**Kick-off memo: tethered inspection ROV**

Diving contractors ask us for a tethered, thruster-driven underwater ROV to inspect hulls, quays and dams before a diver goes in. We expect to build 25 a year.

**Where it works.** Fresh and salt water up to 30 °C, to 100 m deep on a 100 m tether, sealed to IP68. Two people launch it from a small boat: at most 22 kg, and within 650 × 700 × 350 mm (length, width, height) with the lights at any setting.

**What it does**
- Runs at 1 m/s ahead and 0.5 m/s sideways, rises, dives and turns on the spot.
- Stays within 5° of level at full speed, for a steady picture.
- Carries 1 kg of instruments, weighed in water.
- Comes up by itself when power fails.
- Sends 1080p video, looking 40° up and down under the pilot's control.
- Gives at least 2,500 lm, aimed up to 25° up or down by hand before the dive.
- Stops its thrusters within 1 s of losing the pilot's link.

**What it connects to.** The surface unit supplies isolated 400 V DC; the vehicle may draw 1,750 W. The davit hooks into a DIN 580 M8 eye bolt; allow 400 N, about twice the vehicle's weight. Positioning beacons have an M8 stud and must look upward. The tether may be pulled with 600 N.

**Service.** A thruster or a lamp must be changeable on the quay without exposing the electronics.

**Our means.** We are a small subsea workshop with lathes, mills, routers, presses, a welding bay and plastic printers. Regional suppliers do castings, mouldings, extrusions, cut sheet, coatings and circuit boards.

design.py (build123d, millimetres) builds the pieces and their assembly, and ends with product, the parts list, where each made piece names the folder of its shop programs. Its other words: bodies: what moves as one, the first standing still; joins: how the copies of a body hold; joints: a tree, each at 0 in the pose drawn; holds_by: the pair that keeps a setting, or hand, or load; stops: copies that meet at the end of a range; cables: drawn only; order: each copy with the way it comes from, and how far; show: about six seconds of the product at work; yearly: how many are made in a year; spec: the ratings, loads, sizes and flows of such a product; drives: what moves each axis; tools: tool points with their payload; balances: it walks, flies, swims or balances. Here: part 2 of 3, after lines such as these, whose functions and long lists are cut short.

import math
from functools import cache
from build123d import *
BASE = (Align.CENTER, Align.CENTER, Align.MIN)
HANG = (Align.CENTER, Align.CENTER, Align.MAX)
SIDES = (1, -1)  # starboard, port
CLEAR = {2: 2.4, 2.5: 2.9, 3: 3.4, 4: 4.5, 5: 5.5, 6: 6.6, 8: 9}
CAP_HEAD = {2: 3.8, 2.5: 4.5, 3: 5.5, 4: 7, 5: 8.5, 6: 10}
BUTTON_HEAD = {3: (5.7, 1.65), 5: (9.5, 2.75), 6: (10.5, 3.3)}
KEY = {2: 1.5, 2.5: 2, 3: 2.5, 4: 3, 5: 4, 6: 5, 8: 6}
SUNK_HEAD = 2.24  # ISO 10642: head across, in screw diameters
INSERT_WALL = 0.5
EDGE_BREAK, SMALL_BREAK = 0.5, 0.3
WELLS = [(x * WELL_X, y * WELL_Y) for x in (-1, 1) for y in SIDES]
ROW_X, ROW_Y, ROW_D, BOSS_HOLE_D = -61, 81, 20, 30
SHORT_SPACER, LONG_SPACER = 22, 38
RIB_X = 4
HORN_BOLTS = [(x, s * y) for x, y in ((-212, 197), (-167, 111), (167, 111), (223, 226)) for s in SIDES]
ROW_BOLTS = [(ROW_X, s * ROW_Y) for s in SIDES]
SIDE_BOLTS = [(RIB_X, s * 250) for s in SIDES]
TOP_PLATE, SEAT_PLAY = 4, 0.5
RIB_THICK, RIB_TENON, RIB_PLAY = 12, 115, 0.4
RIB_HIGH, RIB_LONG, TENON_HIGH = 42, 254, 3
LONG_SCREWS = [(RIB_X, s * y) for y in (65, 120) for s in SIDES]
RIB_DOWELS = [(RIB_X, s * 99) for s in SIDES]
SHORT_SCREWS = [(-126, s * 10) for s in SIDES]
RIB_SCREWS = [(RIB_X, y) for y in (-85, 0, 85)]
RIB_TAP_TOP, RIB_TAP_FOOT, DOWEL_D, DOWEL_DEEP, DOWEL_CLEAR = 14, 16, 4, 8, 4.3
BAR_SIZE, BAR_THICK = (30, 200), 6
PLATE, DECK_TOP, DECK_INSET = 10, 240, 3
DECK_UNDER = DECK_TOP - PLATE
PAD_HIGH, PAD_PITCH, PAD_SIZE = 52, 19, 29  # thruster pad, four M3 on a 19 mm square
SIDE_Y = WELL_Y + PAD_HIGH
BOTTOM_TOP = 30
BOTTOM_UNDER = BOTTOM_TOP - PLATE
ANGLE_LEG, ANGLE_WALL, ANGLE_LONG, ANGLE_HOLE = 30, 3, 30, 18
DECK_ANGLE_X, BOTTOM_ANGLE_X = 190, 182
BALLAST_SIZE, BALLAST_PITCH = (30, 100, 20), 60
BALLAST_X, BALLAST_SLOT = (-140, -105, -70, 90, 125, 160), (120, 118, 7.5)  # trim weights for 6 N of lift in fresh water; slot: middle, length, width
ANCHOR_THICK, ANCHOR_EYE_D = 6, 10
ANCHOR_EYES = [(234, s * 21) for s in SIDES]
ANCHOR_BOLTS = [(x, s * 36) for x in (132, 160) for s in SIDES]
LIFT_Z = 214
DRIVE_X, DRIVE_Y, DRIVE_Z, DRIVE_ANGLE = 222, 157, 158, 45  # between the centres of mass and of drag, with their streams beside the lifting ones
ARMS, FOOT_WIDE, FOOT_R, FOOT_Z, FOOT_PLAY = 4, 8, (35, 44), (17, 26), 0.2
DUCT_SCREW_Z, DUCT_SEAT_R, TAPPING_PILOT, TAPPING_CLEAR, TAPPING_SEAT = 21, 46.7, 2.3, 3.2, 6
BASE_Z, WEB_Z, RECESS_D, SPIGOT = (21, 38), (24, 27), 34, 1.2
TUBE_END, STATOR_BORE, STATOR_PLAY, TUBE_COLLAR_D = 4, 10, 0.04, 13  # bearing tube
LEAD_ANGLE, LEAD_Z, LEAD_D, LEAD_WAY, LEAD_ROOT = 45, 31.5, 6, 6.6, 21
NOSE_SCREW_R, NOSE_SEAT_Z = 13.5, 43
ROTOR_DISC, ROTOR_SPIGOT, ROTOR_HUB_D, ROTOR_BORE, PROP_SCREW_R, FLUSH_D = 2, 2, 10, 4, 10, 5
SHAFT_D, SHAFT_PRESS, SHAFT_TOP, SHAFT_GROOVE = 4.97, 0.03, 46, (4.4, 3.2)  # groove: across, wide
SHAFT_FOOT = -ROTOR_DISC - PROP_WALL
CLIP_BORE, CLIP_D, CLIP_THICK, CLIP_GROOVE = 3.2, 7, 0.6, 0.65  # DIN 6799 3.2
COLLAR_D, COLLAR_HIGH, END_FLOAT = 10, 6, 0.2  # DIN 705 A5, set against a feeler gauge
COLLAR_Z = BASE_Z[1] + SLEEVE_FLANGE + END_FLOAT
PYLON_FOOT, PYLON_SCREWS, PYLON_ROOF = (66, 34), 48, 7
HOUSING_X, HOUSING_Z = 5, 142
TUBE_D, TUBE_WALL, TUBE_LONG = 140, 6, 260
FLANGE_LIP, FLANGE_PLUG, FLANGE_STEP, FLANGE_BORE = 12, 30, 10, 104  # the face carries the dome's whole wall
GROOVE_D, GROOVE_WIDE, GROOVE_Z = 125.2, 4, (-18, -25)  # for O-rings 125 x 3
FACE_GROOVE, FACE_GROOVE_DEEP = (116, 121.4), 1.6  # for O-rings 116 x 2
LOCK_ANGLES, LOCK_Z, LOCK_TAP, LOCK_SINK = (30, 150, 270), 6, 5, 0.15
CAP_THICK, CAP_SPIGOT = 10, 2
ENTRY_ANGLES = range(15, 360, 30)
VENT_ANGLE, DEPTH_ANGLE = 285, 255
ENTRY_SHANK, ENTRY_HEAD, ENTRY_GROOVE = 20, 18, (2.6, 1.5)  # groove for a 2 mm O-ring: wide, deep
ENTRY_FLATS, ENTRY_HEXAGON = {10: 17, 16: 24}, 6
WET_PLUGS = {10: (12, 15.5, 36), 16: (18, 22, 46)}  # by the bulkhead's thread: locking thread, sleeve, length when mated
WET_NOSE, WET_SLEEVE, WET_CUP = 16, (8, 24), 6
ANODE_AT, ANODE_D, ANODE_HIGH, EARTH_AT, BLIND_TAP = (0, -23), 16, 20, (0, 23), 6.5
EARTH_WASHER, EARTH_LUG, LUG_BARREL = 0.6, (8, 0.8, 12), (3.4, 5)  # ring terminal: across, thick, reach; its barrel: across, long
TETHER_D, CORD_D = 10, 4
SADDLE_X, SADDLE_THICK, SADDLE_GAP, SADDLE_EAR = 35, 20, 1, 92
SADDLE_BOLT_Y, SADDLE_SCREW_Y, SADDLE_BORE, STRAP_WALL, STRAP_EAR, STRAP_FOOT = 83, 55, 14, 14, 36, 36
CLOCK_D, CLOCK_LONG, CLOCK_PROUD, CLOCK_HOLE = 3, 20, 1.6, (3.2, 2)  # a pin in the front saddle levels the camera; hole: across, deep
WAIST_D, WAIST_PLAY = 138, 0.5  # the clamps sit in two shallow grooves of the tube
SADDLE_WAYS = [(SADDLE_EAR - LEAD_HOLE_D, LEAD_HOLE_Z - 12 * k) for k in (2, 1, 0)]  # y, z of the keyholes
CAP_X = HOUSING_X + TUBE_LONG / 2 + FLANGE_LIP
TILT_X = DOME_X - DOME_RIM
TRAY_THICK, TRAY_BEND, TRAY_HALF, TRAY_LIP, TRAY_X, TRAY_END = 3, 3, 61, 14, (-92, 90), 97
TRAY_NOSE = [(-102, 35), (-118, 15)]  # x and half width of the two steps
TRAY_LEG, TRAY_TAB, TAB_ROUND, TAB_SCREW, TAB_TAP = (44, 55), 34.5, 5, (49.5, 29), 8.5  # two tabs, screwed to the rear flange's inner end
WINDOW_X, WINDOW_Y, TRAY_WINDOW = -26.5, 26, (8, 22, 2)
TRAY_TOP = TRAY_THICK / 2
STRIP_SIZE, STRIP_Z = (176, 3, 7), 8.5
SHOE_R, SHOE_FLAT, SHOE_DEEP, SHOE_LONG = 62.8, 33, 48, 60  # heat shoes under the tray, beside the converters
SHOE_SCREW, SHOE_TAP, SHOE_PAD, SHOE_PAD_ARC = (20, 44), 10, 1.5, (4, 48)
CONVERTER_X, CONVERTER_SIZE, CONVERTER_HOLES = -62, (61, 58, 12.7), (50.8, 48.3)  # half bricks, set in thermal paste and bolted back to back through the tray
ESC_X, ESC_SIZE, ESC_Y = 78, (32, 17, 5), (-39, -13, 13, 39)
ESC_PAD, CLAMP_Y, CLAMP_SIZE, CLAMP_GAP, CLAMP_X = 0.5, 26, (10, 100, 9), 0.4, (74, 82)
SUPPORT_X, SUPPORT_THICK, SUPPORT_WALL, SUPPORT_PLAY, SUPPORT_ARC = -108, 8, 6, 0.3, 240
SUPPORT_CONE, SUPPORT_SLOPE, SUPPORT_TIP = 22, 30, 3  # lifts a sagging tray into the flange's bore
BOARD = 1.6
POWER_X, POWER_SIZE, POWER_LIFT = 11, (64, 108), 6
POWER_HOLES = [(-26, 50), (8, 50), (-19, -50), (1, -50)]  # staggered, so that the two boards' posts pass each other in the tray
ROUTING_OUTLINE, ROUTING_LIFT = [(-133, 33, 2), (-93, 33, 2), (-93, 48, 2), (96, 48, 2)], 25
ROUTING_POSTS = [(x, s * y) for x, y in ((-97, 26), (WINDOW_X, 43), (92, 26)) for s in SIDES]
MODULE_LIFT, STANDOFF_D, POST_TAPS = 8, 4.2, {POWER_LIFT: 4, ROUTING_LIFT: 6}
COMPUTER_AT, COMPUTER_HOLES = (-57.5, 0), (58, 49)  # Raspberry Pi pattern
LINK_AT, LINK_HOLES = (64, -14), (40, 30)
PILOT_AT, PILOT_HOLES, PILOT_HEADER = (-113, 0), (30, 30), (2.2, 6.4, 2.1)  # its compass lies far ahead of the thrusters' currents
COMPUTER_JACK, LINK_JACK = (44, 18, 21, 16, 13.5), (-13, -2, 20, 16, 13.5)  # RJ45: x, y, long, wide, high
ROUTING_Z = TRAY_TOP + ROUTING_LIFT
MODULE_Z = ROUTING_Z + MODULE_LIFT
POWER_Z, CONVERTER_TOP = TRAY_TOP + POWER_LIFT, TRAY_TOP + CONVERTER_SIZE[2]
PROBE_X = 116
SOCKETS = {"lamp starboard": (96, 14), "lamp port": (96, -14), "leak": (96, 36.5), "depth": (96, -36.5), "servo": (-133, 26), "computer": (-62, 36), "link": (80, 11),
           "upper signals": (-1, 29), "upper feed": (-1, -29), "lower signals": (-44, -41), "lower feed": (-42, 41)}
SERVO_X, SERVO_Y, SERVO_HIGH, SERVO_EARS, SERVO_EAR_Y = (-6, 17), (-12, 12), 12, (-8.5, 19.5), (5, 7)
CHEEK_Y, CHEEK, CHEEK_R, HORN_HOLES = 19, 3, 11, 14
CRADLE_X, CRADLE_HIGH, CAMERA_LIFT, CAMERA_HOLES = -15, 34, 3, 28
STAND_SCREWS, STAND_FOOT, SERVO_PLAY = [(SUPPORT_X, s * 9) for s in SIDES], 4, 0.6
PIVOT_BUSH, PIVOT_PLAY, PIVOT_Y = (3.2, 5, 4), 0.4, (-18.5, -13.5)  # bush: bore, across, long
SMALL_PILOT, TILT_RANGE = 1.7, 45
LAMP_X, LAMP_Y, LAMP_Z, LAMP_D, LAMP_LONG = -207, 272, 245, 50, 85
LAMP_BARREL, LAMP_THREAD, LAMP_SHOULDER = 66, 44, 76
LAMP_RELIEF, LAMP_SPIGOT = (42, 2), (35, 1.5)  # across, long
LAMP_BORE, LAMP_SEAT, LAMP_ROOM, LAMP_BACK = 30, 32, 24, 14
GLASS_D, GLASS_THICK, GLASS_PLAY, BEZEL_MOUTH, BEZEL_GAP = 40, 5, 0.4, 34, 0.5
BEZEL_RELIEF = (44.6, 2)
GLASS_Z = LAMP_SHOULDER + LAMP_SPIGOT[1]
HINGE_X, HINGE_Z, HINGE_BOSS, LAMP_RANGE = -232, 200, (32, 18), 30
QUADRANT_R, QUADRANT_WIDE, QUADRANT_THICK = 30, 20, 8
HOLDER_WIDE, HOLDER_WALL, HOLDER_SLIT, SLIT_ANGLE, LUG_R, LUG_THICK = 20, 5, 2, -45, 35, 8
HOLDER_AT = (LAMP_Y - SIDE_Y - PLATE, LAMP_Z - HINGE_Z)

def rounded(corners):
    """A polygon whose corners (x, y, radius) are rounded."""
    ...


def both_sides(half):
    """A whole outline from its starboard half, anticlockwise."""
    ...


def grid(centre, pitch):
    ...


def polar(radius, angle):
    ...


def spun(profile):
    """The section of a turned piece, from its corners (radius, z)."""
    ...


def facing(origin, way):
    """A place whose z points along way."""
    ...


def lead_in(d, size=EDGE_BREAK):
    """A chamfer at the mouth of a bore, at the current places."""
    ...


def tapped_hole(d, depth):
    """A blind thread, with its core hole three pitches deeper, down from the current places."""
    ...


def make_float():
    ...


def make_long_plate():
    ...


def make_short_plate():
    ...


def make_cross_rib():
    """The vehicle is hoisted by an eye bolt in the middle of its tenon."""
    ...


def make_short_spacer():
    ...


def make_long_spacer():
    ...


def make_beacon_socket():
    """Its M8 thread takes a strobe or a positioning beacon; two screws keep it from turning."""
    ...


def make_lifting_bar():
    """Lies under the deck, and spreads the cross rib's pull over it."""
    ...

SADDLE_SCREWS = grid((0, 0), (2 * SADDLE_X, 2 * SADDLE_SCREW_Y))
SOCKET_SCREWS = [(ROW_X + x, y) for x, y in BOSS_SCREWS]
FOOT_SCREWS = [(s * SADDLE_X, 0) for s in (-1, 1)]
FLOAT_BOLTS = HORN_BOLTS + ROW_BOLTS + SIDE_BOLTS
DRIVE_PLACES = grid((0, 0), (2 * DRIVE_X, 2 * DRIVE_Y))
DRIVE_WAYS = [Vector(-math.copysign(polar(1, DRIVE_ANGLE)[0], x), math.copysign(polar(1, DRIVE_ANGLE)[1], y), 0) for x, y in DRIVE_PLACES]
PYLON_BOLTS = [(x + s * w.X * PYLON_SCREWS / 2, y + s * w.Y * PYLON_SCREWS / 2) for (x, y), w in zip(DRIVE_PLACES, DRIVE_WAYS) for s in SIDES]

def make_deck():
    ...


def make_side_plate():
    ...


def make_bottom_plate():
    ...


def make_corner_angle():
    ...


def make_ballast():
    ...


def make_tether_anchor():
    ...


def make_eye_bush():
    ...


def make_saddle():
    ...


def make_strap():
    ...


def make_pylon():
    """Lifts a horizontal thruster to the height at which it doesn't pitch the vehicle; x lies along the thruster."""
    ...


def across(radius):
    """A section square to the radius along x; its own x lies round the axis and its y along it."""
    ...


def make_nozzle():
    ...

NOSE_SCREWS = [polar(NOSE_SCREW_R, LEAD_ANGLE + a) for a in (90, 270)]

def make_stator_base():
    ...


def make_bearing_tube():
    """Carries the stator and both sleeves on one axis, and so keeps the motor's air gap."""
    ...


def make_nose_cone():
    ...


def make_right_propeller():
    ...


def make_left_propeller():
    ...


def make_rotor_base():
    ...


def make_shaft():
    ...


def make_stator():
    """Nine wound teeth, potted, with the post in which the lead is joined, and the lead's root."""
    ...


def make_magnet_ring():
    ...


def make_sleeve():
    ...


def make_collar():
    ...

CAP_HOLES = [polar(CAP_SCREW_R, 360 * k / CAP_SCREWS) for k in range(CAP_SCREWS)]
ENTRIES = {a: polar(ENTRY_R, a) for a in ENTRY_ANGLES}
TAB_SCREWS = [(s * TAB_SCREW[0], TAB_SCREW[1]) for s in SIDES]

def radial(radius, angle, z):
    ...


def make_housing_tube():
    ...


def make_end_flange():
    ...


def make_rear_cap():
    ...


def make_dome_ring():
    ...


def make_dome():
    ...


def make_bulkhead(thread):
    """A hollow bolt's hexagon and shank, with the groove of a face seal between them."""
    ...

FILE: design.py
def make_penetrator(lead=LEAD_D, high=ENTRY_HEAD):
    """The lead is potted in its cup."""
    with BuildPart() as part:
        add(make_bulkhead(10))
        with Locations((0, 0, high)):
            Cylinder(ENTRY_FLATS[10] / 2 - 1, high - ENTRY_HEXAGON, align=HANG)
        chamfer(part.edges().sort_by(Axis.Z)[-1], 1)
        if lead:
            Hole(lead / 2)
    return part.part


def make_wet_socket(thread, tails):
    """A keyed bulkhead connector; its tails are potted in the shank."""
    lock = WET_PLUGS[thread][0]
    with BuildPart() as part:
        add(make_bulkhead(thread))
        with Locations((0, 0, WET_NOSE)):
            Cylinder(lock / 2, WET_NOSE - ENTRY_HEXAGON, align=HANG)
        chamfer(part.edges().sort_by(Axis.Z)[-1], EDGE_BREAK)
        with Locations((0, 0, WET_NOSE)):
            Hole(lock / 2 - 2, WET_CUP)
        Cylinder(tails / 2, 2 * ENTRY_SHANK, align=HANG, mode=Mode.SUBTRACT)
    return part.part


def make_wet_plug(thread, lead):
    """Moulded on its lead; a sleeve screws it to the socket, whose origin it shares."""
    lock, sleeve, long = WET_PLUGS[thread]
    with BuildPart() as part:
        revolve(spun([(0, WET_NOSE - WET_CUP + 0.5), (lock / 2 - 2.1, WET_NOSE - WET_CUP + 0.5), (lock / 2 - 2.1, WET_NOSE), (lock / 2, WET_NOSE), (lock / 2, WET_SLEEVE[0]),
                      (sleeve / 2, WET_SLEEVE[0]), (sleeve / 2, WET_SLEEVE[1] - 1), (sleeve / 2 - 1, WET_SLEEVE[1]), (lock / 2, WET_SLEEVE[1]), (lead / 2 + 1.5, long), (0, long)]), Axis.Z)
        with Locations((0, 0, long)):
            Hole(lead / 2, WET_CUP)
    return part.part


def make_depth_sensor():
    with BuildPart() as part:
        add(make_penetrator(lead=0, high=9))
        with Locations((0, 0, 9)):
            Hole(1.5, 3)
    return part.part


def make_earth_lug():
    outside, thick, reach = EARTH_LUG
    with BuildPart() as part:
        with BuildSketch():
            Circle(outside / 2)
            Rectangle(reach, LUG_BARREL[0] - 1, align=(Align.MIN, Align.CENTER))
            Circle(4.3 / 2, mode=Mode.SUBTRACT)
        extrude(amount=thick)
        with Locations(facing((reach, 0, LUG_BARREL[0] / 2 + 0.1), (1, 0, 0))):
            Cylinder(LUG_BARREL[0] / 2, LUG_BARREL[1], align=HANG)
    return part.part


def make_leak_probe():
    """A sponge pad with two contacts, stuck in the flange's bore."""
    with BuildPart() as part:
        with BuildSketch():
            Circle(FLANGE_BORE / 2)
            Circle(FLANGE_BORE / 2 - 3, mode=Mode.SUBTRACT)
            Rectangle(8, FLANGE_BORE, align=(Align.CENTER, Align.MAX), mode=Mode.INTERSECT)
        extrude(amount=7, both=True)
    return part.part


# ---------------------------------------------------------------- electronics

CONVERTER_SCREWS = grid((CONVERTER_X, 0), CONVERTER_HOLES)
SHOE_SCREWS = grid((CONVERTER_X, 0), [2 * v for v in SHOE_SCREW])
POWER_POSTS = [(POWER_X + x, y) for x, y in POWER_HOLES]
CLAMP_SCREWS = [[(x, s * CLAMP_Y) for s in SIDES] for x in CLAMP_X]  # upper, lower
TRAY_TAPS, TRAY_HOLES = [(x, s * y) for x, y in POWER_POSTS for s in SIDES] + CLAMP_SCREWS[0] + CLAMP_SCREWS[1] + ROUTING_POSTS, CONVERTER_SCREWS + STAND_SCREWS
MODULE_SCREWS = grid(COMPUTER_AT, COMPUTER_HOLES) + grid(LINK_AT, LINK_HOLES) + grid(PILOT_AT, PILOT_HOLES)
TRAY_FLAT = TRAY_HALF - TRAY_THICK - TRAY_BEND
TAB_FACE = CAP_X - FLANGE_LIP - FLANGE_PLUG
TAB_FOOT = TAB_FACE - TRAY_THICK - TRAY_BEND


def tray_sketch(lip=0.0, tab=0.0):
    """The tray's floor; with the unrolled lengths of its lips and tabs, its blank."""
    (step_x, step_y), (nose_x, nose_y) = TRAY_NOSE
    end = TAB_ROUND if tab else 0
    half = [(nose_x, nose_y, 2), (step_x, nose_y, 2), (step_x, step_y, 2), (TRAY_X[0], step_y, 2), (TRAY_X[0], TRAY_FLAT + lip, 0),
            *([(TRAY_X[1], TRAY_FLAT + lip, 0), (TRAY_X[1], TRAY_FLAT, 0)] if lip else []), (TAB_FOOT + tab, TRAY_LEG[1], end), (TAB_FOOT + tab, TRAY_LEG[0], end), (TRAY_END, TRAY_LEG[0], 1)]
    with BuildSketch() as sketch:
        add(rounded(both_sides(half)))
        with Locations(*[(WINDOW_X, s * WINDOW_Y) for s in SIDES]):
            RectangleRounded(*TRAY_WINDOW, mode=Mode.SUBTRACT)
    return sketch.sketch


def upturn(plane, high):
    """The section of a flange that turns up from the floor's edge, at the plane's origin."""
    outer = TRAY_BEND + TRAY_THICK
    with BuildSketch(plane) as sketch:
        with Locations((0, TRAY_TOP + TRAY_BEND)):
            Circle(outer)
            Circle(TRAY_BEND, mode=Mode.SUBTRACT)
            Rectangle(outer, outer, align=(Align.MIN, Align.MAX), mode=Mode.INTERSECT)
        with Locations((TRAY_BEND, TRAY_TOP + TRAY_BEND)):
            Rectangle(TRAY_THICK, high - TRAY_TOP - TRAY_BEND, align=Align.MIN)
    return sketch.sketch


def make_tray():
    with BuildPart() as part:
        extrude(tray_sketch(), amount=TRAY_TOP, both=True)
        for s in SIDES:
            extrude(upturn(Plane((sum(TRAY_X) / 2, s * TRAY_FLAT, 0), x_dir=(0, s, 0), z_dir=(s, 0, 0)), TRAY_LIP), amount=(TRAY_X[1] - TRAY_X[0]) / 2, both=True)
            extrude(upturn(Plane((TAB_FOOT, s * sum(TRAY_LEG) / 2, 0), x_dir=(1, 0, 0), z_dir=(0, -1, 0)), TRAY_TAB), amount=(TRAY_LEG[1] - TRAY_LEG[0]) / 2, both=True)
        fillet(part.edges().filter_by(Axis.X).group_by(Axis.Z)[-1], TAB_ROUND)
        with Locations(*SHOE_SCREWS):
            Hole(CLEAR[4] / 2)
        with Locations(*TRAY_TAPS):
            Hole(3 / 2)
        with Locations(*TRAY_HOLES):
            Hole(CLEAR[3] / 2)
        with Locations(*[facing((TAB_FACE, y, z), (1, 0, 0)) for y, z in TAB_SCREWS]):
            Hole(CLEAR[4] / 2, TRAY_THICK + 1)
    return part.part


def shoe_sketch():
    """About the housing's axis: x points outboard, y up."""
    with BuildSketch() as sketch:
        Circle(SHOE_R)
        with Locations((SHOE_FLAT, -TRAY_TOP)):
            Rectangle(SHOE_R, SHOE_DEEP - TRAY_TOP, align=(Align.MIN, Align.MAX), mode=Mode.INTERSECT)
    return sketch.sketch


def make_heat_shoe():
    """Leads the converters' heat from the tray to the tube's wall, on which it also carries the tray's weight. Its top is set in thermal paste."""
    with BuildPart() as part:
        extrude(shoe_sketch(), amount=SHOE_LONG / 2, both=True)
        with Locations(*[facing((SHOE_SCREW[1], -TRAY_TOP, s * SHOE_SCREW[0]), (0, 1, 0)) for s in SIDES]):
            tapped_hole(4, SHOE_TAP)
    return part.part


def make_shoe_pad():
    """At its free thickness; the tube squeezes it by a fifth."""
    half = SHOE_LONG / 2 - 1
    with BuildPart() as part:
        revolve(spun([(SHOE_R, -half), (SHOE_R + SHOE_PAD, -half), (SHOE_R + SHOE_PAD, half), (SHOE_R, half)]).rotate(Axis.Z, -SHOE_PAD_ARC[1]), Axis.Z, SHOE_PAD_ARC[1] - SHOE_PAD_ARC[0])
    return part.part


def make_tray_support():
    """Carries the tray's nose in the front flange's bore; z points ahead, y up, and the origin lies on the housing's axis."""
    rim, half = FLANGE_BORE / 2 - SUPPORT_PLAY, SUPPORT_THICK / 2
    tip = rim - SUPPORT_CONE * math.tan(math.radians(SUPPORT_SLOPE))
    with BuildPart() as part:
        section = spun([(rim - SUPPORT_WALL, -half), (rim, -half), (rim, 0), (tip, SUPPORT_CONE), (tip - SUPPORT_TIP, SUPPORT_CONE), (rim - SUPPORT_WALL, half)])
        revolve(section.rotate(Axis.Z, -90 - SUPPORT_ARC / 2), Axis.Z, SUPPORT_ARC)
        with BuildSketch():
            with PolarLocations(SUPPORT_WALL, 2, start_angle=-135, angular_range=180):
                Rectangle(rim - 2 * SUPPORT_WALL + 1, SUPPORT_WALL, align=(Align.MIN, Align.CENTER))
            with Locations((0, -TRAY_TOP)):
                Rectangle(2 * TRAY_NOSE[1][1], SUPPORT_THICK + 2, align=(Align.CENTER, Align.MAX))
        extrude(amount=half, both=True)
        with Locations(*[facing((y, -TRAY_TOP, 0), (0, 1, 0)) for _, y in STAND_SCREWS]):
            Hole(3 / 2 + INSERT_WALL, 7)
    return part.part


def make_block(size):
    with BuildPart() as part:
        Box(*size, align=BASE)
    return part.part


def make_controller_clamp():
    """A comb that presses four speed controllers onto their thermal pads; its teeth end short of the tray."""
    with BuildPart() as part:
        with Locations((0, 0, CLAMP_GAP)):
            Box(*CLAMP_SIZE[:2], CLAMP_SIZE[2] - CLAMP_GAP, align=BASE)
        chamfer(part.faces().sort_by(Axis.Z)[-1].edges(), 1)
        with Locations(*[(0, y) for y in ESC_Y]):
            Box(2 * CLAMP_SIZE[0], ESC_SIZE[1] + 0.8, ESC_SIZE[2] + ESC_PAD, align=BASE, mode=Mode.SUBTRACT)
        with GridLocations(0, 2 * CLAMP_Y, 1, 2):
            Hole(CLEAR[3] / 2)
    return part.part


def make_power_board():
    with BuildPart() as part:
        with BuildSketch():
            RectangleRounded(*POWER_SIZE, 2)
            with Locations(*POWER_HOLES):
                Circle(3.2 / 2, mode=Mode.SUBTRACT)
        extrude(amount=BOARD)
    return part.part


def make_routing_board():
    with BuildPart() as part:
        with BuildSketch():
            add(rounded(both_sides(ROUTING_OUTLINE)))
            with Locations(*ROUTING_POSTS):
                Circle(3.2 / 2, mode=Mode.SUBTRACT)
            with Locations(*MODULE_SCREWS):
                Circle(STANDOFF_D / 2, mode=Mode.SUBTRACT)
        extrude(amount=BOARD)
    return part.part


def make_module(size, holes, parts, shift=0):
    """A bought circuit board about the middle of its holes, with its larger parts (x, y, long, wide, high)."""
    with BuildPart() as part:
        with BuildSketch():
            with Locations((shift, 0)):
                RectangleRounded(*size, 3)
            with GridLocations(*holes, 2, 2):
                Circle(2.7 / 2, mode=Mode.SUBTRACT)
        extrude(amount=BOARD)
        for x, y, *box in parts:
            with Locations((x, y, BOARD)):
                Box(*box, align=BASE)
    return part.part


def make_autopilot():
    """A five-pin header under its aft edge plugs into the routing board."""
    with BuildPart() as part:
        add(make_module((36, 36), PILOT_HOLES, [(0, 0, 14, 14, 2), (-14, 0, 6, 9, 3)]))
        with Locations((PILOT_HOLES[0] / 2, 0)):
            Box(*PILOT_HEADER, align=HANG)
    return part.part


def make_converter():
    with BuildPart() as part:
        Box(*CONVERTER_SIZE, align=BASE)
        fillet(part.edges().filter_by(Axis.Z), 2)
        with GridLocations(*CONVERTER_HOLES, 2, 2):
            Hole(CLEAR[3] / 2)
    return part.part


def make_post(length):
    """Hexagon standoff, M3 male below and female above."""
    with BuildPart() as part:
        with BuildSketch():
            RegularPolygon(5.5 / 2, 6, major_radius=False)
        extrude(amount=length)
        Cylinder(3 / 2, 5, align=HANG)
        with Locations((0, 0, length)):
            Hole(3 / 2, POST_TAPS[length])
    return part.part


def side_on(y):
    """A sketch plane square to the tilt axis; extrusions run toward -y."""
    return Plane.XZ.offset(-y)


def make_camera_stand():
    back = TRAY_NOSE[1][0] - TILT_X
    with BuildPart() as part:
        # wall for the servo's ears
        with BuildSketch(side_on(SERVO_EAR_Y[0])):
            with Locations((-CHEEK_R - 1.5, 0)):
                Rectangle(back + CHEEK_R + 1.5, 20, align=(Align.MIN, Align.CENTER))
            fillet(vertices().group_by(Axis.X)[0], 8)
            with Locations((sum(SERVO_X) / 2, 0)):
                Rectangle(SERVO_X[1] - SERVO_X[0] + SERVO_PLAY, SERVO_HIGH + SERVO_PLAY, mode=Mode.SUBTRACT)
            with Locations(*[(x, 0) for x in SERVO_EARS]):
                Circle(SMALL_PILOT / 2, mode=Mode.SUBTRACT)
        extrude(amount=5)
        # arm for the pivot
        with BuildSketch(side_on(PIVOT_Y[1])):
            Circle(5.5)
            Rectangle(back, 11, align=(Align.MIN, Align.CENTER))
            Circle(3 / 2 + INSERT_WALL, mode=Mode.SUBTRACT)
        extrude(amount=PIVOT_Y[1] - PIVOT_Y[0])
        # foot on the tray's nose
        with Locations((back, PIVOT_Y[0], TRAY_TOP)):
            Box(15, TRAY_NOSE[1][1] - PIVOT_Y[0], STAND_FOOT, align=Align.MIN)
            Box(4, SERVO_EAR_Y[0] - PIVOT_Y[0], 10 - TRAY_TOP, align=Align.MIN)
        with Locations(*[(x - TILT_X, y) for x, y in STAND_SCREWS]):
            Hole(CLEAR[3] / 2)
    return part.part


def make_camera_cradle():
    with BuildPart() as part:
        with BuildSketch(side_on(0)):
            Circle(CHEEK_R)
            Rectangle(-CRADLE_X, 2 * CHEEK_R, align=(Align.MAX, Align.CENTER))
        extrude(amount=CHEEK_Y + CHEEK, both=True)
        Box(4 * CHEEK_R, 2 * CHEEK_Y, 4 * CHEEK_R, mode=Mode.SUBTRACT)
        with Locations((CRADLE_X, 0, 0)):
            Box(CHEEK, 2 * (CHEEK_Y + CHEEK), CRADLE_HIGH, align=(Align.MAX, Align.CENTER, Align.CENTER))
        with Locations(Plane((CRADLE_X - CHEEK, 0, 0), x_dir=(0, -1, 0), z_dir=(-1, 0, 0))):
            with GridLocations(CAMERA_HOLES, CAMERA_HOLES, 2, 2):
                Cylinder(2.5, CAMERA_LIFT, align=BASE)
                Hole(SMALL_PILOT / 2, 2 * CHEEK)
        with Locations(*[facing((0, CHEEK_Y + CHEEK, s * HORN_HOLES / 2), (0, 1, 0)) for s in SIDES]):
            Hole(CLEAR[2] / 2, CHEEK)
        with Locations(facing((0, -CHEEK_Y - CHEEK, 0), (0, -1, 0))):
            Hole((PIVOT_BUSH[1] + PIVOT_PLAY) / 2, CHEEK)
    return part.part


def make_servo_case():
    with BuildPart() as part:
        with Locations((sum(SERVO_X) / 2, 0, 0)):
            Box(SERVO_X[1] - SERVO_X[0], SERVO_Y[1] - SERVO_Y[0], SERVO_HIGH)
        with BuildSketch(side_on(SERVO_EAR_Y[1])):
            with Locations((sum(SERVO_EARS) / 2, 0)):
                RectangleRounded(SERVO_EARS[1] - SERVO_EARS[0] + 4.6, SERVO_HIGH - 1, 2)
            with Locations(*[(x, 0) for x in SERVO_EARS]):
                Circle(2.3 / 2, mode=Mode.SUBTRACT)
        extrude(amount=SERVO_EAR_Y[1] - SERVO_EAR_Y[0])
        with Locations(facing((0, SERVO_Y[1], 0), (0, 1, 0))):
            Cylinder(5.5, 3, align=BASE)
            Hole(2.45, 4)
    return part.part


def make_servo_output():
    """The splined shaft with its metal horn."""
    with BuildPart() as part:
        with BuildSketch(side_on(CHEEK_Y)):
            SlotCenterToCenter(HORN_HOLES, 6, rotation=90)
            with GridLocations(0, HORN_HOLES, 1, 2):
                Circle(2 / 2, mode=Mode.SUBTRACT)
        extrude(amount=3)
        with Locations(facing((0, SERVO_Y[1] - 4, 0), (0, 1, 0))):
            Cylinder(2.4, CHEEK_Y - SERVO_Y[1] + 2, align=BASE)
    return part.part


def make_camera():
    with BuildPart() as part:
        with BuildSketch():
            RectangleRounded(32, 32, 1.5)
            with GridLocations(CAMERA_HOLES, CAMERA_HOLES, 2, 2):
                Circle(2.3 / 2, mode=Mode.SUBTRACT)
        extrude(amount=BOARD)
        Box(16, 16, 9, align=BASE)
        Cylinder(7, 21, align=BASE)
        with Locations((0, 13.5)):
            Box(9, 5, 5, align=BASE)  # socket
        with Locations((0, 0, 21)):
            Hole(5, 1)
    return part.part


# ---------------------------------------------------------------- lamps

def make_lamp_body():
    outer, thread, spigot = LAMP_D / 2, LAMP_THREAD / 2, LAMP_SPIGOT[0] / 2
    with BuildPart() as part:
        revolve(spun([(0, 0), (outer - 2, 0), (outer, 2), (outer, LAMP_BARREL), (LAMP_RELIEF[0] / 2, LAMP_BARREL), (LAMP_RELIEF[0] / 2, LAMP_BARREL + LAMP_RELIEF[1]),
                      (thread, LAMP_BARREL + LAMP_RELIEF[1]), (thread, LAMP_SHOULDER - 0.8), (thread - 0.8, LAMP_SHOULDER),
                      (spigot, LAMP_SHOULDER), (spigot, GLASS_Z), (0, GLASS_Z)]), Axis.Z)
        with Locations((0, 0, GLASS_Z)):
            CounterBoreHole(LAMP_ROOM / 2, LAMP_BORE / 2, GLASS_Z - LAMP_SEAT, GLASS_Z - LAMP_BACK)
            lead_in(LAMP_BORE)
        Hole(10 / 2)
    return part.part


def make_lamp_bezel():
    outer, thread, seat, foot, relief = LAMP_D / 2, LAMP_THREAD / 2, (GLASS_D + GLASS_PLAY) / 2, LAMP_BARREL + BEZEL_GAP, LAMP_SHOULDER + BEZEL_GAP
    with BuildPart() as part:
        revolve(spun([(thread, foot), (outer, foot), (outer, LAMP_LONG - 1), (outer - 1, LAMP_LONG), (BEZEL_MOUTH / 2 + 1, LAMP_LONG), (BEZEL_MOUTH / 2, LAMP_LONG - 1),
                      (BEZEL_MOUTH / 2, GLASS_Z + GLASS_THICK), (seat, GLASS_Z + GLASS_THICK), (seat, relief), (BEZEL_RELIEF[0] / 2, relief),
                      (BEZEL_RELIEF[0] / 2, relief - BEZEL_RELIEF[1]), (thread, relief - BEZEL_RELIEF[1])]), Axis.Z)
    return part.part


def make_lamp_glass():
    with BuildPart() as part:
        Cylinder(GLASS_D / 2, GLASS_THICK, align=BASE)
    return part.part


def make_led_engine():
    """Driver, emitter and reflector in one aluminium pill."""
    long = LAMP_SHOULDER - LAMP_SEAT
    with BuildPart() as part:
        revolve(spun([(0, 0), (LAMP_BORE / 2 - 0.05, 0), (LAMP_BORE / 2 - 0.05, long), (13.5, long), (5, long - 12), (0, long - 12)]), Axis.Z)
    return part.part


# the clamp screw's line, in the holder: z points to its head, the origin lies in the slit
LUG = Pos(0, *HOLDER_AT) * Rot(SLIT_ANGLE, 0, 0) * Pos(0, LUG_R, 0)


def make_lamp_holder():
    """A slit ring on an arm; the origin is the pivot on the side plate's face, and y points outboard."""
    y, z = HOLDER_AT
    with BuildPart() as part:
        with BuildSketch(Plane.YZ):
            with Locations(HOLDER_AT):
                Circle(LAMP_D / 2 + HOLDER_WALL)
            Polygon((6, 9), (HINGE_BOSS[1], 9), (y - 5, z - 27), (y, z), (y - 28, z - 5), (11, 22), align=None)
        extrude(amount=HOLDER_WIDE / 2, both=True)
        with Locations(facing((0, 0, 0), (0, 1, 0))):
            Cylinder(HINGE_BOSS[0] / 2, HINGE_BOSS[1], align=BASE)
        # quadrant: the bolt in its curved slot holds the tilt, and ends the range
        with BuildSketch(Plane.XZ):
            swing = LAMP_RANGE - math.degrees((CLEAR[6] - 6) / 2 / QUADRANT_R)
            with BuildLine(mode=Mode.PRIVATE) as way:
                CenterArc((0, 0), QUADRANT_R, -90 - swing, 2 * swing)
            SlotArc(way.line.edge(), QUADRANT_WIDE)
            Polygon((-HINGE_BOSS[0] / 2 + 2, 0), polar(QUADRANT_R, -90 - swing - 15), (0, -QUADRANT_R), polar(QUADRANT_R, swing - 75), (HINGE_BOSS[0] / 2 - 2, 0), align=None)
            SlotArc(way.line.edge(), CLEAR[6], mode=Mode.SUBTRACT)
        extrude(amount=-QUADRANT_THICK)
        with Locations(facing((0, HINGE_BOSS[1], 0), (0, 1, 0))):
            Hole(CLEAR[6] / 2 - 0.1, HINGE_BOSS[1])
        with Locations(LUG):
            with Locations((0, -3, 0)):
                Box(HOLDER_WIDE, 18, 2 * LUG_THICK + HOLDER_SLIT)
            Box(2 * HOLDER_WIDE, 30, HOLDER_SLIT, mode=Mode.SUBTRACT)
            Cylinder(CLEAR[4] / 2, 4 * LUG_THICK, mode=Mode.SUBTRACT)
        with Locations(facing((-HOLDER_WIDE / 2, y, z), (-1, 0, 0))):
            Hole(LAMP_D / 2)
            lead_in(LAMP_D, 1)
    return part.part


# ---------------------------------------------------------------- standard parts

def key_socket(flats, top, deep):
    with BuildSketch(Plane.XY.offset(top)) as sketch:
        RegularPolygon(flats / 2, 6, major_radius=False)
    extrude(sketch.sketch, amount=-deep, mode=Mode.SUBTRACT)


def shank(d, length):
    return [(0, -length), (0.4 * d, -length), (d / 2, 0.1 * d - length)]


@cache
def cap_screw(d, length):
    """ISO 4762"""
    r = CAP_HEAD[d] / 2
    with BuildPart() as part:
        revolve(spun([*shank(d, length), (d / 2, 0), (r, 0), (r, 0.9 * d), (r - 0.08 * d, d), (0, d)]), Axis.Z)
        key_socket(KEY[d], d, 0.55 * d)
    return part.part


@cache
def sunk_screw(d, length):
    """ISO 10642"""
    r = SUNK_HEAD * d / 2
    with BuildPart() as part:
        revolve(spun([*shank(d, length), (d / 2, d / 2 - r), (r, 0), (0, 0)]), Axis.Z)
        key_socket(KEY[d] * 0.8, 0, 0.44 * d)
    return part.part


@cache
def button_screw(d, length):
    """ISO 7380"""
    r, high = BUTTON_HEAD[d][0] / 2, BUTTON_HEAD[d][1]
    with BuildPart() as part:
        revolve(spun([*shank(d, length), (d / 2, 0), (r, 0), (r, 0.15 * high), (0.8 * r, 0.6 * high), (0.45 * r, high), (0, high)]), Axis.Z)
        key_socket(KEY[d] * 0.75, high, 0.6 * high)
    return part.part


@cache
def tapping_screw(d, length):
    """Pan head, for plastics"""
    r, high = 0.95 * d, 0.83 * d
    with BuildPart() as part:
        revolve(spun([(0, -length), (0.1 * d, -length), (d / 2, 0.8 * d - length), (d / 2, 0), (r, 0), (r, 0.58 * high), (0.65 * r, high), (0, high)]), Axis.Z)
        with Locations((0, 0, high)):
            with PolarLocations(0, 2, angular_range=180):
                Box(r, 0.2 * d, 0.5 * high, align=HANG, mode=Mode.SUBTRACT)
    return part.part


@cache
def set_screw(d, length):
    """ISO 4026"""
    with BuildPart() as part:
        revolve(spun([*shank(d, length), (d / 2, 0), (0, 0)]), Axis.Z)
        key_socket(d / 2, 0, 0.4 * length)
    return part.part


@cache
def nut(d, flats, high, collar=0.0):
    """ISO 4035; with a collar, ISO 10511"""
    with BuildPart() as part:
        with BuildSketch():
            RegularPolygon(flats / 2, 6, major_radius=False)
        extrude(amount=high)
        if collar:
            Cylinder(0.47 * flats, high + collar, align=BASE)
        Hole(d / 2)
    return part.part


@cache
def ring(bore_d, outside, high, align=BASE):
    """Washers, threaded inserts and standoffs"""
    with BuildPart() as part:
        Cylinder(outside / 2, high, align=align)
        Hole(bore_d / 2)
    return part.part


def insert(d, length):
    return ring(d, d + 2 * INSERT_WALL, length, HANG)


@cache
def grooved_pin(d, length):
    """ISO 8740"""
    with BuildPart() as part:
        Cylinder(d / 2 + 0.02, length, align=BASE)
        chamfer(part.edges().filter_by(GeomType.CIRCLE), 0.1 * d)
        with PolarLocations(d / 2, 3):
            Cylinder(0.08 * d, length, align=BASE, mode=Mode.SUBTRACT)
    return part.part


@cache
def e_clip():
    """DIN 6799"""
    with BuildPart() as part:
        with BuildSketch():
            Circle(CLIP_D / 2)
            Circle(CLIP_BORE / 2, mode=Mode.SUBTRACT)
            Rectangle(CLIP_D, 0.85 * CLIP_BORE, align=(Align.MIN, Align.CENTER), mode=Mode.SUBTRACT)
        extrude(amount=CLIP_THICK)
    return part.part


@cache
def o_ring(bore_d, cord):
    with BuildPart() as part:
        Torus((bore_d + cord) / 2, cord / 2)
    return part.part


# ---------------------------------------------------------------- where the pieces lie

UP, DOWN, AFT, AHEAD = (0, 0, 1), (0, 0, -1), (1, 0, 0), (-1, 0, 0)
FLIP = Rot(180, 0, 0)
# Thrusters 1 to 4 lift (bow starboard, bow port, stern starboard, stern port), with their jets upward; 5 to 8 drive, in the same order
THRUSTERS = [Plane((x, y, LIFT_Z), x_dir=(0, y, 0), z_dir=DOWN).location for x, y in WELLS]
THRUSTERS += [Plane((x, y, DRIVE_Z), x_dir=DOWN, z_dir=way).location for (x, y), way in zip(DRIVE_PLACES, DRIVE_WAYS)]
RIGHT_HANDED = (1, 4, 5, 6)  # diagonal lifting pairs turn alike, and so do the two drives of each end: the torques cancel in heave, surge and sway
LEAD_TURNS = (90, 180, 90, 180, 270, 0, 0, 270)  # each stator base is set so that its lead leaves toward its way
MOTORS = [t * Rot(0, 0, turn) for t, turn in zip(THRUSTERS, LEAD_TURNS)]
PAD_HOLES = [across(PAD_HIGH).location * Pos(x, y) for x, y in grid((0, 0), (PAD_PITCH, PAD_PITCH))]
PYLONS = [Plane((x, y, BOTTOM_TOP), x_dir=way, z_dir=UP).location for (x, y), way in zip(DRIVE_PLACES, DRIVE_WAYS)]
SIDE_PLATES = [Plane((0, s * SIDE_Y, 0), x_dir=(-s, 0, 0), z_dir=(0, s, 0)).location for s in SIDES]

# corner angles: x along the level leg, y along the upright one; four under the deck, then four on the bottom plate
CORNERS = [(x, s, z, up) for far, z, up in ((DECK_ANGLE_X, DECK_UNDER, -1), (BOTTOM_ANGLE_X, BOTTOM_TOP, 1)) for x in (-far, far) for s in SIDES]
ANGLES = [Plane((x, s * SIDE_Y, z), x_dir=(0, -s, 0), z_dir=(-s * up, 0, 0)).location for x, s, z, up in CORNERS]
LEVEL_LEG, UPRIGHT_LEG = facing((ANGLE_HOLE, 0, 0), (0, -1, 0)), facing((0, ANGLE_HOLE, 0), (-1, 0, 0))
# their bolts: 1 to 4 through the deck, 5 to 12 through the side plates, 13 to 16 through the bottom plate
ANGLE_SEATS = [p * LEVEL_LEG for p in ANGLES[:4]] + [p * UPRIGHT_LEG for p in ANGLES] + [p * LEVEL_LEG for p in ANGLES[4:]]
CLAMPS = [Plane((x - SADDLE_THICK / 2, 0, HOUSING_Z), x_dir=(0, 1, 0), z_dir=AFT).location for x in (-SADDLE_X, SADDLE_X)]
STRAP_FEET = [Pos(x, y, HOUSING_Z - STRAP_EAR) * FLIP for x, y in grid((0, 0), (2 * SADDLE_X, 2 * SADDLE_BOLT_Y))]
SADDLE_INSERTS = [Pos(x, y, DECK_UNDER) for x, y in SADDLE_SCREWS] + [p * Pos(0, 0, -STRAP_EAR - SADDLE_GAP) for p in STRAP_FEET]
BALLAST_FEET = [Pos(x, s * BALLAST_PITCH / 2, BOTTOM_UNDER) * FLIP for x in BALLAST_X for s in SIDES]
FLANGES = [Plane((HOUSING_X + s * TUBE_LONG / 2, 0, HOUSING_Z), x_dir=(0, s, 0), z_dir=(s, 0, 0)).location for s in SIDES]  # rear, front
CAP, DOME = (f * Pos(0, 0, FLANGE_LIP) for f in FLANGES)
LEAD_ENTRIES = [a for a in ENTRY_ANGLES if a not in (VENT_ANGLE, DEPTH_ANGLE)]
OUTSIDE_CAP = {a: CAP * Pos(*ENTRIES[a], CAP_THICK) * Rot(0, 0, a) for a in (*LEAD_ENTRIES, VENT_ANGLE, DEPTH_ANGLE)}
EARTH_POINT = CAP * Pos(*EARTH_AT, -CAP_SPIGOT) * FLIP
TRAY = Pos(0, 0, HOUSING_Z)
FACES = [TRAY, TRAY * FLIP]  # upper and lower face of the tray
SHOES = [Plane((CONVERTER_X, 0, HOUSING_Z), x_dir=(0, s, 0), z_dir=(s, 0, 0)).location for s in SIDES]
SUPPORT = Plane((SUPPORT_X, 0, HOUSING_Z), x_dir=(0, -1, 0), z_dir=AHEAD).location
TILT = Pos(TILT_X, 0, HOUSING_Z)
CAMERA = TILT * Plane((CRADLE_X - CHEEK - CAMERA_LIFT, 0, 0), x_dir=(0, -1, 0), z_dir=AHEAD).location
HOLDERS = [Pos(HINGE_X, s * (SIDE_Y + PLATE), HINGE_Z) * Rot(0, 0, 90 - 90 * s) for s in SIDES]
OUTBOARD = facing((0, 0, 0), (0, 1, 0))
PIVOT = TILT * facing((0, PIVOT_Y[0], 0), (0, -1, 0))
HINGES, QUADRANTS = ([p * Pos(0, 0, -below) * OUTBOARD for p in HOLDERS] for below in (0, QUADRANT_R))
LAMPS = [facing((LAMP_X, s * LAMP_Y, LAMP_Z), AHEAD) for s in SIDES]


def on_deck(places, z=0):
    return [Pos(x, y, DECK_TOP + z) for x, y in places]


def rise(z):
    return Pos(0, 0, z)


if __name__ == "__main__":
    side_plate, angle, ballast, saddle, strap, pylon = make_side_plate(), make_corner_angle(), make_ballast(), make_saddle(), make_strap(), make_pylon()
    short_spacer, long_spacer, flange, penetrator = make_short_spacer(), make_long_spacer(), make_end_flange(), make_penetrator()
    nozzle, stator_base, nose_cone, stator, magnet_ring = make_nozzle(), make_stator_base(), make_nose_cone(), make_stator(), make_magnet_ring()
    rotor_base, shaft, sleeve, collar, right_propeller, left_propeller = make_rotor_base(), make_shaft(), make_sleeve(), make_collar(), make_right_propeller(), make_left_propeller()
    bearing_tube, shoe, shoe_pad, wet_socket, wet_plug = make_bearing_tube(), make_heat_shoe(), make_shoe_pad(), make_wet_socket(10, LEAD_D), make_wet_plug(10, LEAD_D)
    converter, power_board, controller, comb = make_converter(), make_power_board(), make_block(ESC_SIZE), make_controller_clamp()
    thermal_pad, thermal_strip, short_post, long_post = make_block((*ESC_SIZE[:2], ESC_PAD)), make_block(STRIP_SIZE), make_post(POWER_LIFT), make_post(ROUTING_LIFT)
    computer = make_module((85, 56), COMPUTER_HOLES, [COMPUTER_JACK, (46, 0, 17, 13, 16), (46, -18, 17, 13, 16),
                                                      (0, 24.5, 50, 5, 8.5), (0, 0, 40, 30, 10), (-29, 0, 5, 20, 5)], shift=10)
    link = make_module((46, 36), LINK_HOLES, [LINK_JACK, (19, -4, 8, 10, 9), (19, 7, 6, 7, 5), (5, 2, 12, 12, 2)])
    lamp_body, bezel, glass, engine, holder = make_lamp_body(), make_lamp_bezel(), make_lamp_glass(), make_led_engine(), make_lamp_holder()
    washer_5, washer_6, lock_nut_5 = ring(5.3, 10, 1), ring(6.4, 12, 1.6), nut(5, 8, 4.7, 1.5)
    assembly = Compound(children=[
        rise(DECK_UNDER) * make_deck(),  # Deck-1
        rise(DECK_TOP) * make_float(),  # Float-1
        rise(DECK_TOP + RIB_HIGH) * make_long_plate(),  # Long plate-1
        rise(DECK_TOP + LONG_SPACER) * make_short_plate(),  # Short plate-1
        Plane((RIB_X - RIB_THICK / 2, 0, DECK_TOP), x_dir=(0, 1, 0), z_dir=AFT).location * make_cross_rib(),  # Cross rib-1
        *[p * FLIP * sunk_screw(5, 30) for p in on_deck(RIB_SCREWS, -PLATE - BAR_THICK)],  # Rib screw
        *[p * grooved_pin(DOWEL_D, DOWEL_DEEP + TOP_PLATE) for p in on_deck(RIB_DOWELS, RIB_HIGH - DOWEL_DEEP)],  # Rib dowel
        *[p * sunk_screw(4, 16) for p in on_deck(LONG_SCREWS, RIB_HIGH + TOP_PLATE)],  # Long plate screw
        *[p * sunk_screw(4, 50) for p in on_deck(SHORT_SCREWS, LONG_SPACER + TOP_PLATE)],  # Short plate screw
        Pos(ROW_X, 0, DECK_TOP) * make_beacon_socket(),  # Beacon socket-1
        Pos(RIB_X, 0, DECK_UNDER - BAR_THICK) * make_lifting_bar(),  # Lifting bar-1
        *[p * FLIP * sunk_screw(4, 20) for p in on_deck(SOCKET_SCREWS, -PLATE)],  # Socket screw
        *[p * insert(5, 8) for p in on_deck(FLOAT_BOLTS)],  # Deck insert
        *[p * insert(4, 8) for p in on_deck(SHORT_SCREWS)],  # Plate insert
        *[p * short_spacer for p in on_deck(HORN_BOLTS + ROW_BOLTS)],  # Short spacer
        *[p * long_spacer for p in on_deck(SIDE_BOLTS + SHORT_SCREWS)],  # Long spacer
        *[p * washer_5 for p in on_deck(HORN_BOLTS + ROW_BOLTS, SHORT_SPACER) + on_deck(SIDE_BOLTS, LONG_SPACER)],  # Float washer
        *[p * cap_screw(5, 30) for p in on_deck(HORN_BOLTS + ROW_BOLTS, SHORT_SPACER + 1)],  # Float bolt
        *[p * cap_screw(5, 45) for p in on_deck(SIDE_BOLTS, LONG_SPACER + 1)],  # Long float bolt
        *[p * side_plate for p in SIDE_PLATES],  # Side plate
        rise(BOTTOM_UNDER) * make_bottom_plate(),  # Bottom plate-1
        *[p * angle for p in ANGLES],  # Corner angle
        *[p * rise(PLATE) * sunk_screw(5, 20) for p in ANGLE_SEATS],  # Angle bolt
        *[p * rise(-ANGLE_WALL) * FLIP * lock_nut_5 for p in ANGLE_SEATS],  # Angle nut
        *[Pos(x, 0, BOTTOM_TOP) * ballast for x in BALLAST_X],  # Ballast
        *[p * washer_6 for p in BALLAST_FEET],  # Ballast washer
        *[p * rise(1.6) * button_screw(6, 25) for p in BALLAST_FEET],  # Ballast screw
        rise(DECK_UNDER - ANCHOR_THICK) * make_tether_anchor(),  # Tether anchor-1
        *[p * FLIP * make_eye_bush() for p in on_deck(ANCHOR_EYES, -PLATE - ANCHOR_THICK)],  # Eye bush
        *[p * sunk_screw(5, 25) for p in on_deck(ANCHOR_BOLTS)],  # Anchor bolt
        *[p * FLIP * lock_nut_5 for p in on_deck(ANCHOR_BOLTS, -PLATE - ANCHOR_THICK)],  # Anchor nut
        *[p * saddle for p in CLAMPS],  # Saddle
        *[p * insert(5, 10) for p in SADDLE_INSERTS],  # Saddle insert
        Pos(-SADDLE_X, 0, HOUSING_Z + WAIST_D / 2 - CLOCK_PROUD) * grooved_pin(CLOCK_D, CLOCK_LONG),  # Clocking pin-1
        *[p * sunk_screw(5, 20) for p in on_deck(SADDLE_SCREWS)],  # Saddle screw
        *[p * strap for p in CLAMPS],  # Strap
        *[p * washer_5 for p in STRAP_FEET],  # Strap washer
        *[p * rise(1) * cap_screw(5, 50) for p in STRAP_FEET],  # Strap bolt
        *[Pos(x, y, BOTTOM_TOP) * FLIP * insert(5, 10) for x, y in FOOT_SCREWS],  # Foot insert
        *[Pos(x, y, BOTTOM_UNDER) * FLIP * sunk_screw(5, 20) for x, y in FOOT_SCREWS],  # Foot screw
        *[p * pylon for p in PYLONS],  # Pylon
        *[Pos(x, y, BOTTOM_TOP) * FLIP * insert(5, 8) for x, y in PYLON_BOLTS],  # Pylon insert
        *[Pos(x, y, BOTTOM_UNDER) * FLIP * sunk_screw(5, 20) for x, y in PYLON_BOLTS],  # Pylon bolt
        *[t * nozzle for t in THRUSTERS],  # Nozzle
        *[t * p * insert(3, 5) for t in THRUSTERS for p in PAD_HOLES],  # Pad insert
        *[t * p * rise(PLATE) * sunk_screw(3, 16) for t in THRUSTERS[:4] for p in PAD_HOLES],  # Lift thruster screw
        *[t * p * rise(PYLON_ROOF) * cap_screw(3, 12) for t in THRUSTERS[4:] for p in PAD_HOLES],  # Drive thruster screw
        *[t * radial(DUCT_SEAT_R, 360 * k / ARMS, DUCT_SCREW_Z) * tapping_screw(2.9, 9.5) for t in THRUSTERS for k in range(ARMS)],  # Duct screw
        *[m * stator_base for m in MOTORS],  # Stator base
        *[m * bearing_tube for m in MOTORS],  # Bearing tube
        *[m * stator for m in MOTORS],  # Stator
        *[m * p * sleeve for m in MOTORS for p in (rise(BASE_Z[1]), rise(TUBE_END) * FLIP)],  # Sleeve
        *[m * nose_cone for m in MOTORS],  # Nose cone
        *[m * Pos(x, y, NOSE_SEAT_Z) * tapping_screw(2.9, 13) for m in MOTORS for x, y in NOSE_SCREWS],  # Nose screw
        *[m * shaft for m in MOTORS],  # Shaft
        *[m * rotor_base for m in MOTORS],  # Rotor base
        *[m * rise(-ROTOR_DISC - CLIP_THICK) * e_clip() for m in MOTORS],  # Shaft clip
        *[m * magnet_ring for m in MOTORS],  # Magnet ring
        *[m * rise(COLLAR_Z + COLLAR_HIGH / 2) * collar for m in MOTORS],  # Collar
        *[m * radial(SHAFT_GROOVE[0] / 2 + 4, 0, COLLAR_Z + COLLAR_HIGH / 2) * set_screw(3, 4) for m in MOTORS],  # Set screw
        *[m * right_propeller for n, m in enumerate(MOTORS, 1) if n in RIGHT_HANDED],  # Right propeller
        *[m * left_propeller for n, m in enumerate(MOTORS, 1) if n not in RIGHT_HANDED],  # Left propeller
        *[m * Pos(s * PROP_SCREW_R, 0, SHAFT_FOOT) * FLIP * button_screw(3, 6) for m in MOTORS for s in SIDES],  # Propeller screw
        FLANGES[0] * rise(-TUBE_LONG / 2) * make_housing_tube(),  # Housing tube-1
        *[f * flange for f in FLANGES],  # End flange
        *[f * rise(z) * o_ring(125, 3) for f in FLANGES for z in GROOVE_Z],  # Plug seal
        *[f * rise(FLANGE_LIP - FACE_GROOVE_DEEP / 2) * o_ring(116, 2) for f in FLANGES],  # Face seal
        *[f * radial(TUBE_D / 2 - LOCK_SINK, a, -LOCK_Z) * sunk_screw(3, 8) for f in FLANGES for a in LOCK_ANGLES],  # Lock screw
        CAP * make_rear_cap(),  # Rear cap-1
        DOME * make_dome(),  # Dome-1
        DOME * make_dome_ring(),  # Dome ring-1
        *[end * Pos(x, y, CAP_THICK) * cap_screw(3, 16) for end in (CAP, DOME) for x, y in CAP_HOLES],  # Cap screw
        *[OUTSIDE_CAP[a] * wet_socket for a in LEAD_ENTRIES],  # Bulkhead socket
        *[OUTSIDE_CAP[a] * wet_plug for a in LEAD_ENTRIES],  # Lead plug
        OUTSIDE_CAP[VENT_ANGLE] * make_penetrator(lead=0, high=14),  # Vent plug-1
        OUTSIDE_CAP[DEPTH_ANGLE] * make_depth_sensor(),  # Depth sensor-1
        *[p * rise(ENTRY_GROOVE[1] / 2) * o_ring(10, 2) for p in OUTSIDE_CAP.values()],  # Penetrator seal
        *[p * rise(-CAP_THICK - CAP_SPIGOT) * FLIP * nut(10, 16, 5) for p in OUTSIDE_CAP.values()],  # Penetrator nut
        CAP * rise(CAP_THICK) * make_wet_socket(16, TETHER_D),  # Tether socket-1
        CAP * rise(CAP_THICK) * make_wet_plug(16, TETHER_D),  # Tether plug-1
        CAP * rise(CAP_THICK + ENTRY_GROOVE[1] / 2) * o_ring(16, 2),  # Tether seal-1
        CAP * rise(-CAP_SPIGOT) * FLIP * nut(16, 24, 8),  # Tether nut-1
        CAP * Pos(*ANODE_AT, CAP_THICK) * ring(CLEAR[4], ANODE_D, ANODE_HIGH),  # Anode-1
        CAP * Pos(*ANODE_AT, CAP_THICK + ANODE_HIGH) * cap_screw(4, 25),  # Anode screw-1
        EARTH_POINT * ring(4.3, EARTH_LUG[0], EARTH_WASHER),  # Earth lock washer-1
        EARTH_POINT * rise(EARTH_WASHER) * make_earth_lug(),  # Earth lug-1
        EARTH_POINT * rise(EARTH_WASHER + EARTH_LUG[1]) * cap_screw(4, 6),  # Earth screw-1
        CAP * rise(PROBE_X - CAP_X) * make_leak_probe(),  # Leak probe-1
        TRAY * make_tray(),  # Tray-1
        *[FLANGES[0] * Pos(x, y, -FLANGE_PLUG - TRAY_THICK) * FLIP * cap_screw(4, 10) for x, y in TAB_SCREWS],  # Tray screw
        *[p * shoe for p in SHOES],  # Heat shoe
        *[p * shoe_pad for p in SHOES],  # Shoe pad
        *[TRAY * Pos(x, y, TRAY_TOP) * cap_screw(4, 12) for x, y in SHOE_SCREWS],  # Shoe screw
        *[TRAY * Pos(sum(TRAY_X) / 2, s * (TRAY_HALF + STRIP_SIZE[1] / 2), STRIP_Z - STRIP_SIZE[2] / 2) * thermal_strip for s in SIDES],  # Thermal strip
        *[f * Pos(CONVERTER_X, 0, TRAY_TOP) * converter for f in FACES],  # Converter
        *[f * Pos(x, y, CONVERTER_TOP) * ring(3.2, 7, 0.5) for f in FACES for x, y in CONVERTER_SCREWS],  # Converter washer
        *[TRAY * Pos(x, y, CONVERTER_TOP + 0.5) * cap_screw(3, 35) for x, y in CONVERTER_SCREWS],  # Converter screw
        *[TRAY * FLIP * Pos(x, y, CONVERTER_TOP + 0.5) * nut(3, 5.5, 2.4, 1.6) for x, y in CONVERTER_SCREWS],  # Converter nut
        *[f * Pos(ESC_X, y, TRAY_TOP) * thermal_pad for f in FACES for y in ESC_Y],  # Thermal pad
        *[f * Pos(ESC_X, y, TRAY_TOP + ESC_PAD) * controller for f in FACES for y in ESC_Y],  # Speed controller
        *[f * Pos(x, 0, TRAY_TOP) * comb for f, x in zip(FACES, CLAMP_X)],  # Controller clamp
        *[f * Pos(x, y, TRAY_TOP + CLAMP_SIZE[2]) * cap_screw(3, 12) for f, places in zip(FACES, CLAMP_SCREWS) for x, y in places],  # Clamp screw
        *[f * Pos(x, y, TRAY_TOP) * short_post for f in FACES for x, y in POWER_POSTS],  # Short post
        *[f * Pos(POWER_X, 0, POWER_Z) * power_board for f in FACES],  # Power board
        *[f * Pos(x, y, POWER_Z + BOARD) * button_screw(3, 5) for f in FACES for x, y in POWER_POSTS],  # Power board screw
        *[TRAY * Pos(x, y, TRAY_TOP) * long_post for x, y in ROUTING_POSTS],  # Long post
        TRAY * rise(ROUTING_Z) * make_routing_board(),  # Routing board-1
        *[TRAY * Pos(x, y, ROUTING_Z + BOARD) * button_screw(3, 6) for x, y in ROUTING_POSTS],  # Routing board screw
        *[TRAY * Pos(x, y, ROUTING_Z) * ring(2.5, STANDOFF_D, MODULE_LIFT) for x, y in MODULE_SCREWS],  # Standoff
        TRAY * Pos(*COMPUTER_AT, MODULE_Z) * computer,  # Computer-1
        TRAY * Pos(*LINK_AT, MODULE_Z) * link,  # Link board-1
        TRAY * Pos(*PILOT_AT, MODULE_Z) * make_autopilot(),  # Autopilot-1
        *[TRAY * Pos(x, y, MODULE_Z + BOARD) * cap_screw(2.5, 6) for x, y in MODULE_SCREWS],  # Module screw
        TILT * make_camera_stand(),  # Camera stand-1
        SUPPORT * make_tray_support(),  # Tray support-1
        *[TRAY * Pos(x, y, -TRAY_TOP) * insert(3, 5) for x, y in STAND_SCREWS],  # Support insert
        *[TRAY * Pos(x, y, TRAY_TOP + STAND_FOOT) * cap_screw(3, 12) for x, y in STAND_SCREWS],  # Stand screw
        TILT * make_servo_case(),  # Tilt servo-1
        TILT * make_servo_output(),  # Servo horn-1
        *[TILT * Pos(x, SERVO_EAR_Y[1], 0) * OUTBOARD * tapping_screw(2.2, 6.5) for x in SERVO_EARS],  # Servo screw
        TILT * make_camera_cradle(),  # Camera cradle-1
        *[TILT * Pos(0, CHEEK_Y + CHEEK, s * HORN_HOLES / 2) * OUTBOARD * cap_screw(2, 6) for s in SIDES],  # Horn screw
        PIVOT * insert(3, 5),  # Pivot insert-1
        PIVOT * ring(*PIVOT_BUSH),  # Pivot bush-1
        PIVOT * rise(PIVOT_BUSH[2]) * button_screw(3, 8),  # Pivot screw-1
        CAMERA * make_camera(),  # Camera-1
        *[CAMERA * Pos(x, y, BOARD) * tapping_screw(2.2, 6.5) for x, y in grid((0, 0), (CAMERA_HOLES, CAMERA_HOLES))],  # Camera screw
        *[p * lamp_body for p in LAMPS],  # Lamp body
        *[p * rise(LAMP_SEAT) * engine for p in LAMPS],  # LED engine
        *[p * rise(LAMP_SHOULDER + LAMP_SPIGOT[1] / 2) * o_ring(35, 2) for p in LAMPS],  # Lamp seal
        *[p * rise(GLASS_Z) * glass for p in LAMPS],  # Lamp glass
        *[p * bezel for p in LAMPS],  # Lamp bezel
        *[p * FLIP * penetrator for p in LAMPS],  # Lamp penetrator
        *[p * rise(-ENTRY_GROOVE[1] / 2) * o_ring(10, 2) for p in LAMPS],  # Lamp entry seal
        *[p * holder for p in HOLDERS],  # Lamp holder
        *[p * LUG * rise(LUG_THICK + HOLDER_SLIT / 2) * ring(4.3, 9, 0.8) for p in HOLDERS],  # Holder washer
        *[p * LUG * rise(LUG_THICK + HOLDER_SLIT / 2 + 0.8) * cap_screw(4, 25) for p in HOLDERS],  # Holder screw
        *[p * LUG * FLIP * rise(LUG_THICK + HOLDER_SLIT / 2) * nut(4, 7, 3.2, 1.8) for p in HOLDERS],  # Holder nut
        *[p * rise(z) * washer_6 for p in HINGES for z in (HINGE_BOSS[1], -PLATE - 1.6)],  # Hinge washer
        *[p * rise(HINGE_BOSS[1] + 1.6) * cap_screw(6, 40) for p in HINGES],  # Hinge bolt
        *[p * rise(-PLATE - 1.6) * FLIP * nut(6, 10, 5.2, 1.8) for p in HINGES],  # Hinge nut
        *[p * insert(6, PLATE) for p in QUADRANTS],  # Quadrant insert
        *[p * rise(QUADRANT_THICK) * washer_6 for p in QUADRANTS],  # Quadrant washer
        *[p * rise(QUADRANT_THICK + 1.6) * cap_screw(6, 20) for p in QUADRANTS],  # Quadrant bolt
    ])


# ---------------------------------------------------------------- cables

def bends(corners, radius, body="frame"):
    """Points and directions along a line whose corners are bent to that radius."""
    corners = [Vector(c) for c in corners]
    ways = [(b - a).normalized() for a, b in zip(corners, corners[1:])]
    stations = [(corners[0], ways[0])]
    for corner, before, after in zip(corners[1:], ways, ways[1:]):
        half = math.radians(before.get_angle(after)) / 2
        reach = radius * math.tan(half)
        middle = corner + (after - before).normalized() * (radius / math.cos(half) - radius)
        stations += [(corner - before * reach, before), (middle, (before + after).normalized()), (corner + after * reach, after)]
    stations.append((corners[-1], ways[-1]))
    return [[body, [round(v, 2) for v in point], [round(v, 4) for v in way]] for point, way in stations]


def cable(d, finish, corners):
    return {"d": d, "finish": finish, "through": bends(corners, BEND * d)}


def cores(d, pitch, corners, *finishes):
    """Wires that run side by side, one pitch apart."""
    return [cable(d, finish, [Vector(c) + Vector(pitch) * (k - (len(finishes) - 1) / 2) for c in corners]) for k, finish in enumerate(finishes)]


def inside(*points, face=TRAY):
    return [(face * Pos(p)).position for p in points]


def handed(side, *points):
    return [Vector(x, side * y, z) for x, y, z in points]


def entry(angle, side, x):
    y, z = ENTRIES[angle]
    return Vector(x, side * y, HOUSING_Z + z)


def socket(name, z, back=0):
    return SOCKETS[name][0] + back, SOCKETS[name][1], z


def saddle_way(k, x):
    return x, *SADDLE_WAYS[k]


def thruster_lead(n, reach, way, angle, turn_x):
    """From thruster n's stator, along way, to its plug at that angle of the cap."""
    side = SIDES[(n - 1) % 2]
    root = [(MOTORS[n - 1] * Pos(*polar(r, LEAD_ANGLE), LEAD_Z)).position for r in (LEAD_ROOT, reach)]
    return cable(LEAD_D, BLACK, [*root, *handed(side, *way), entry(angle, side, turn_x), entry(angle, side, PLUG_END)])
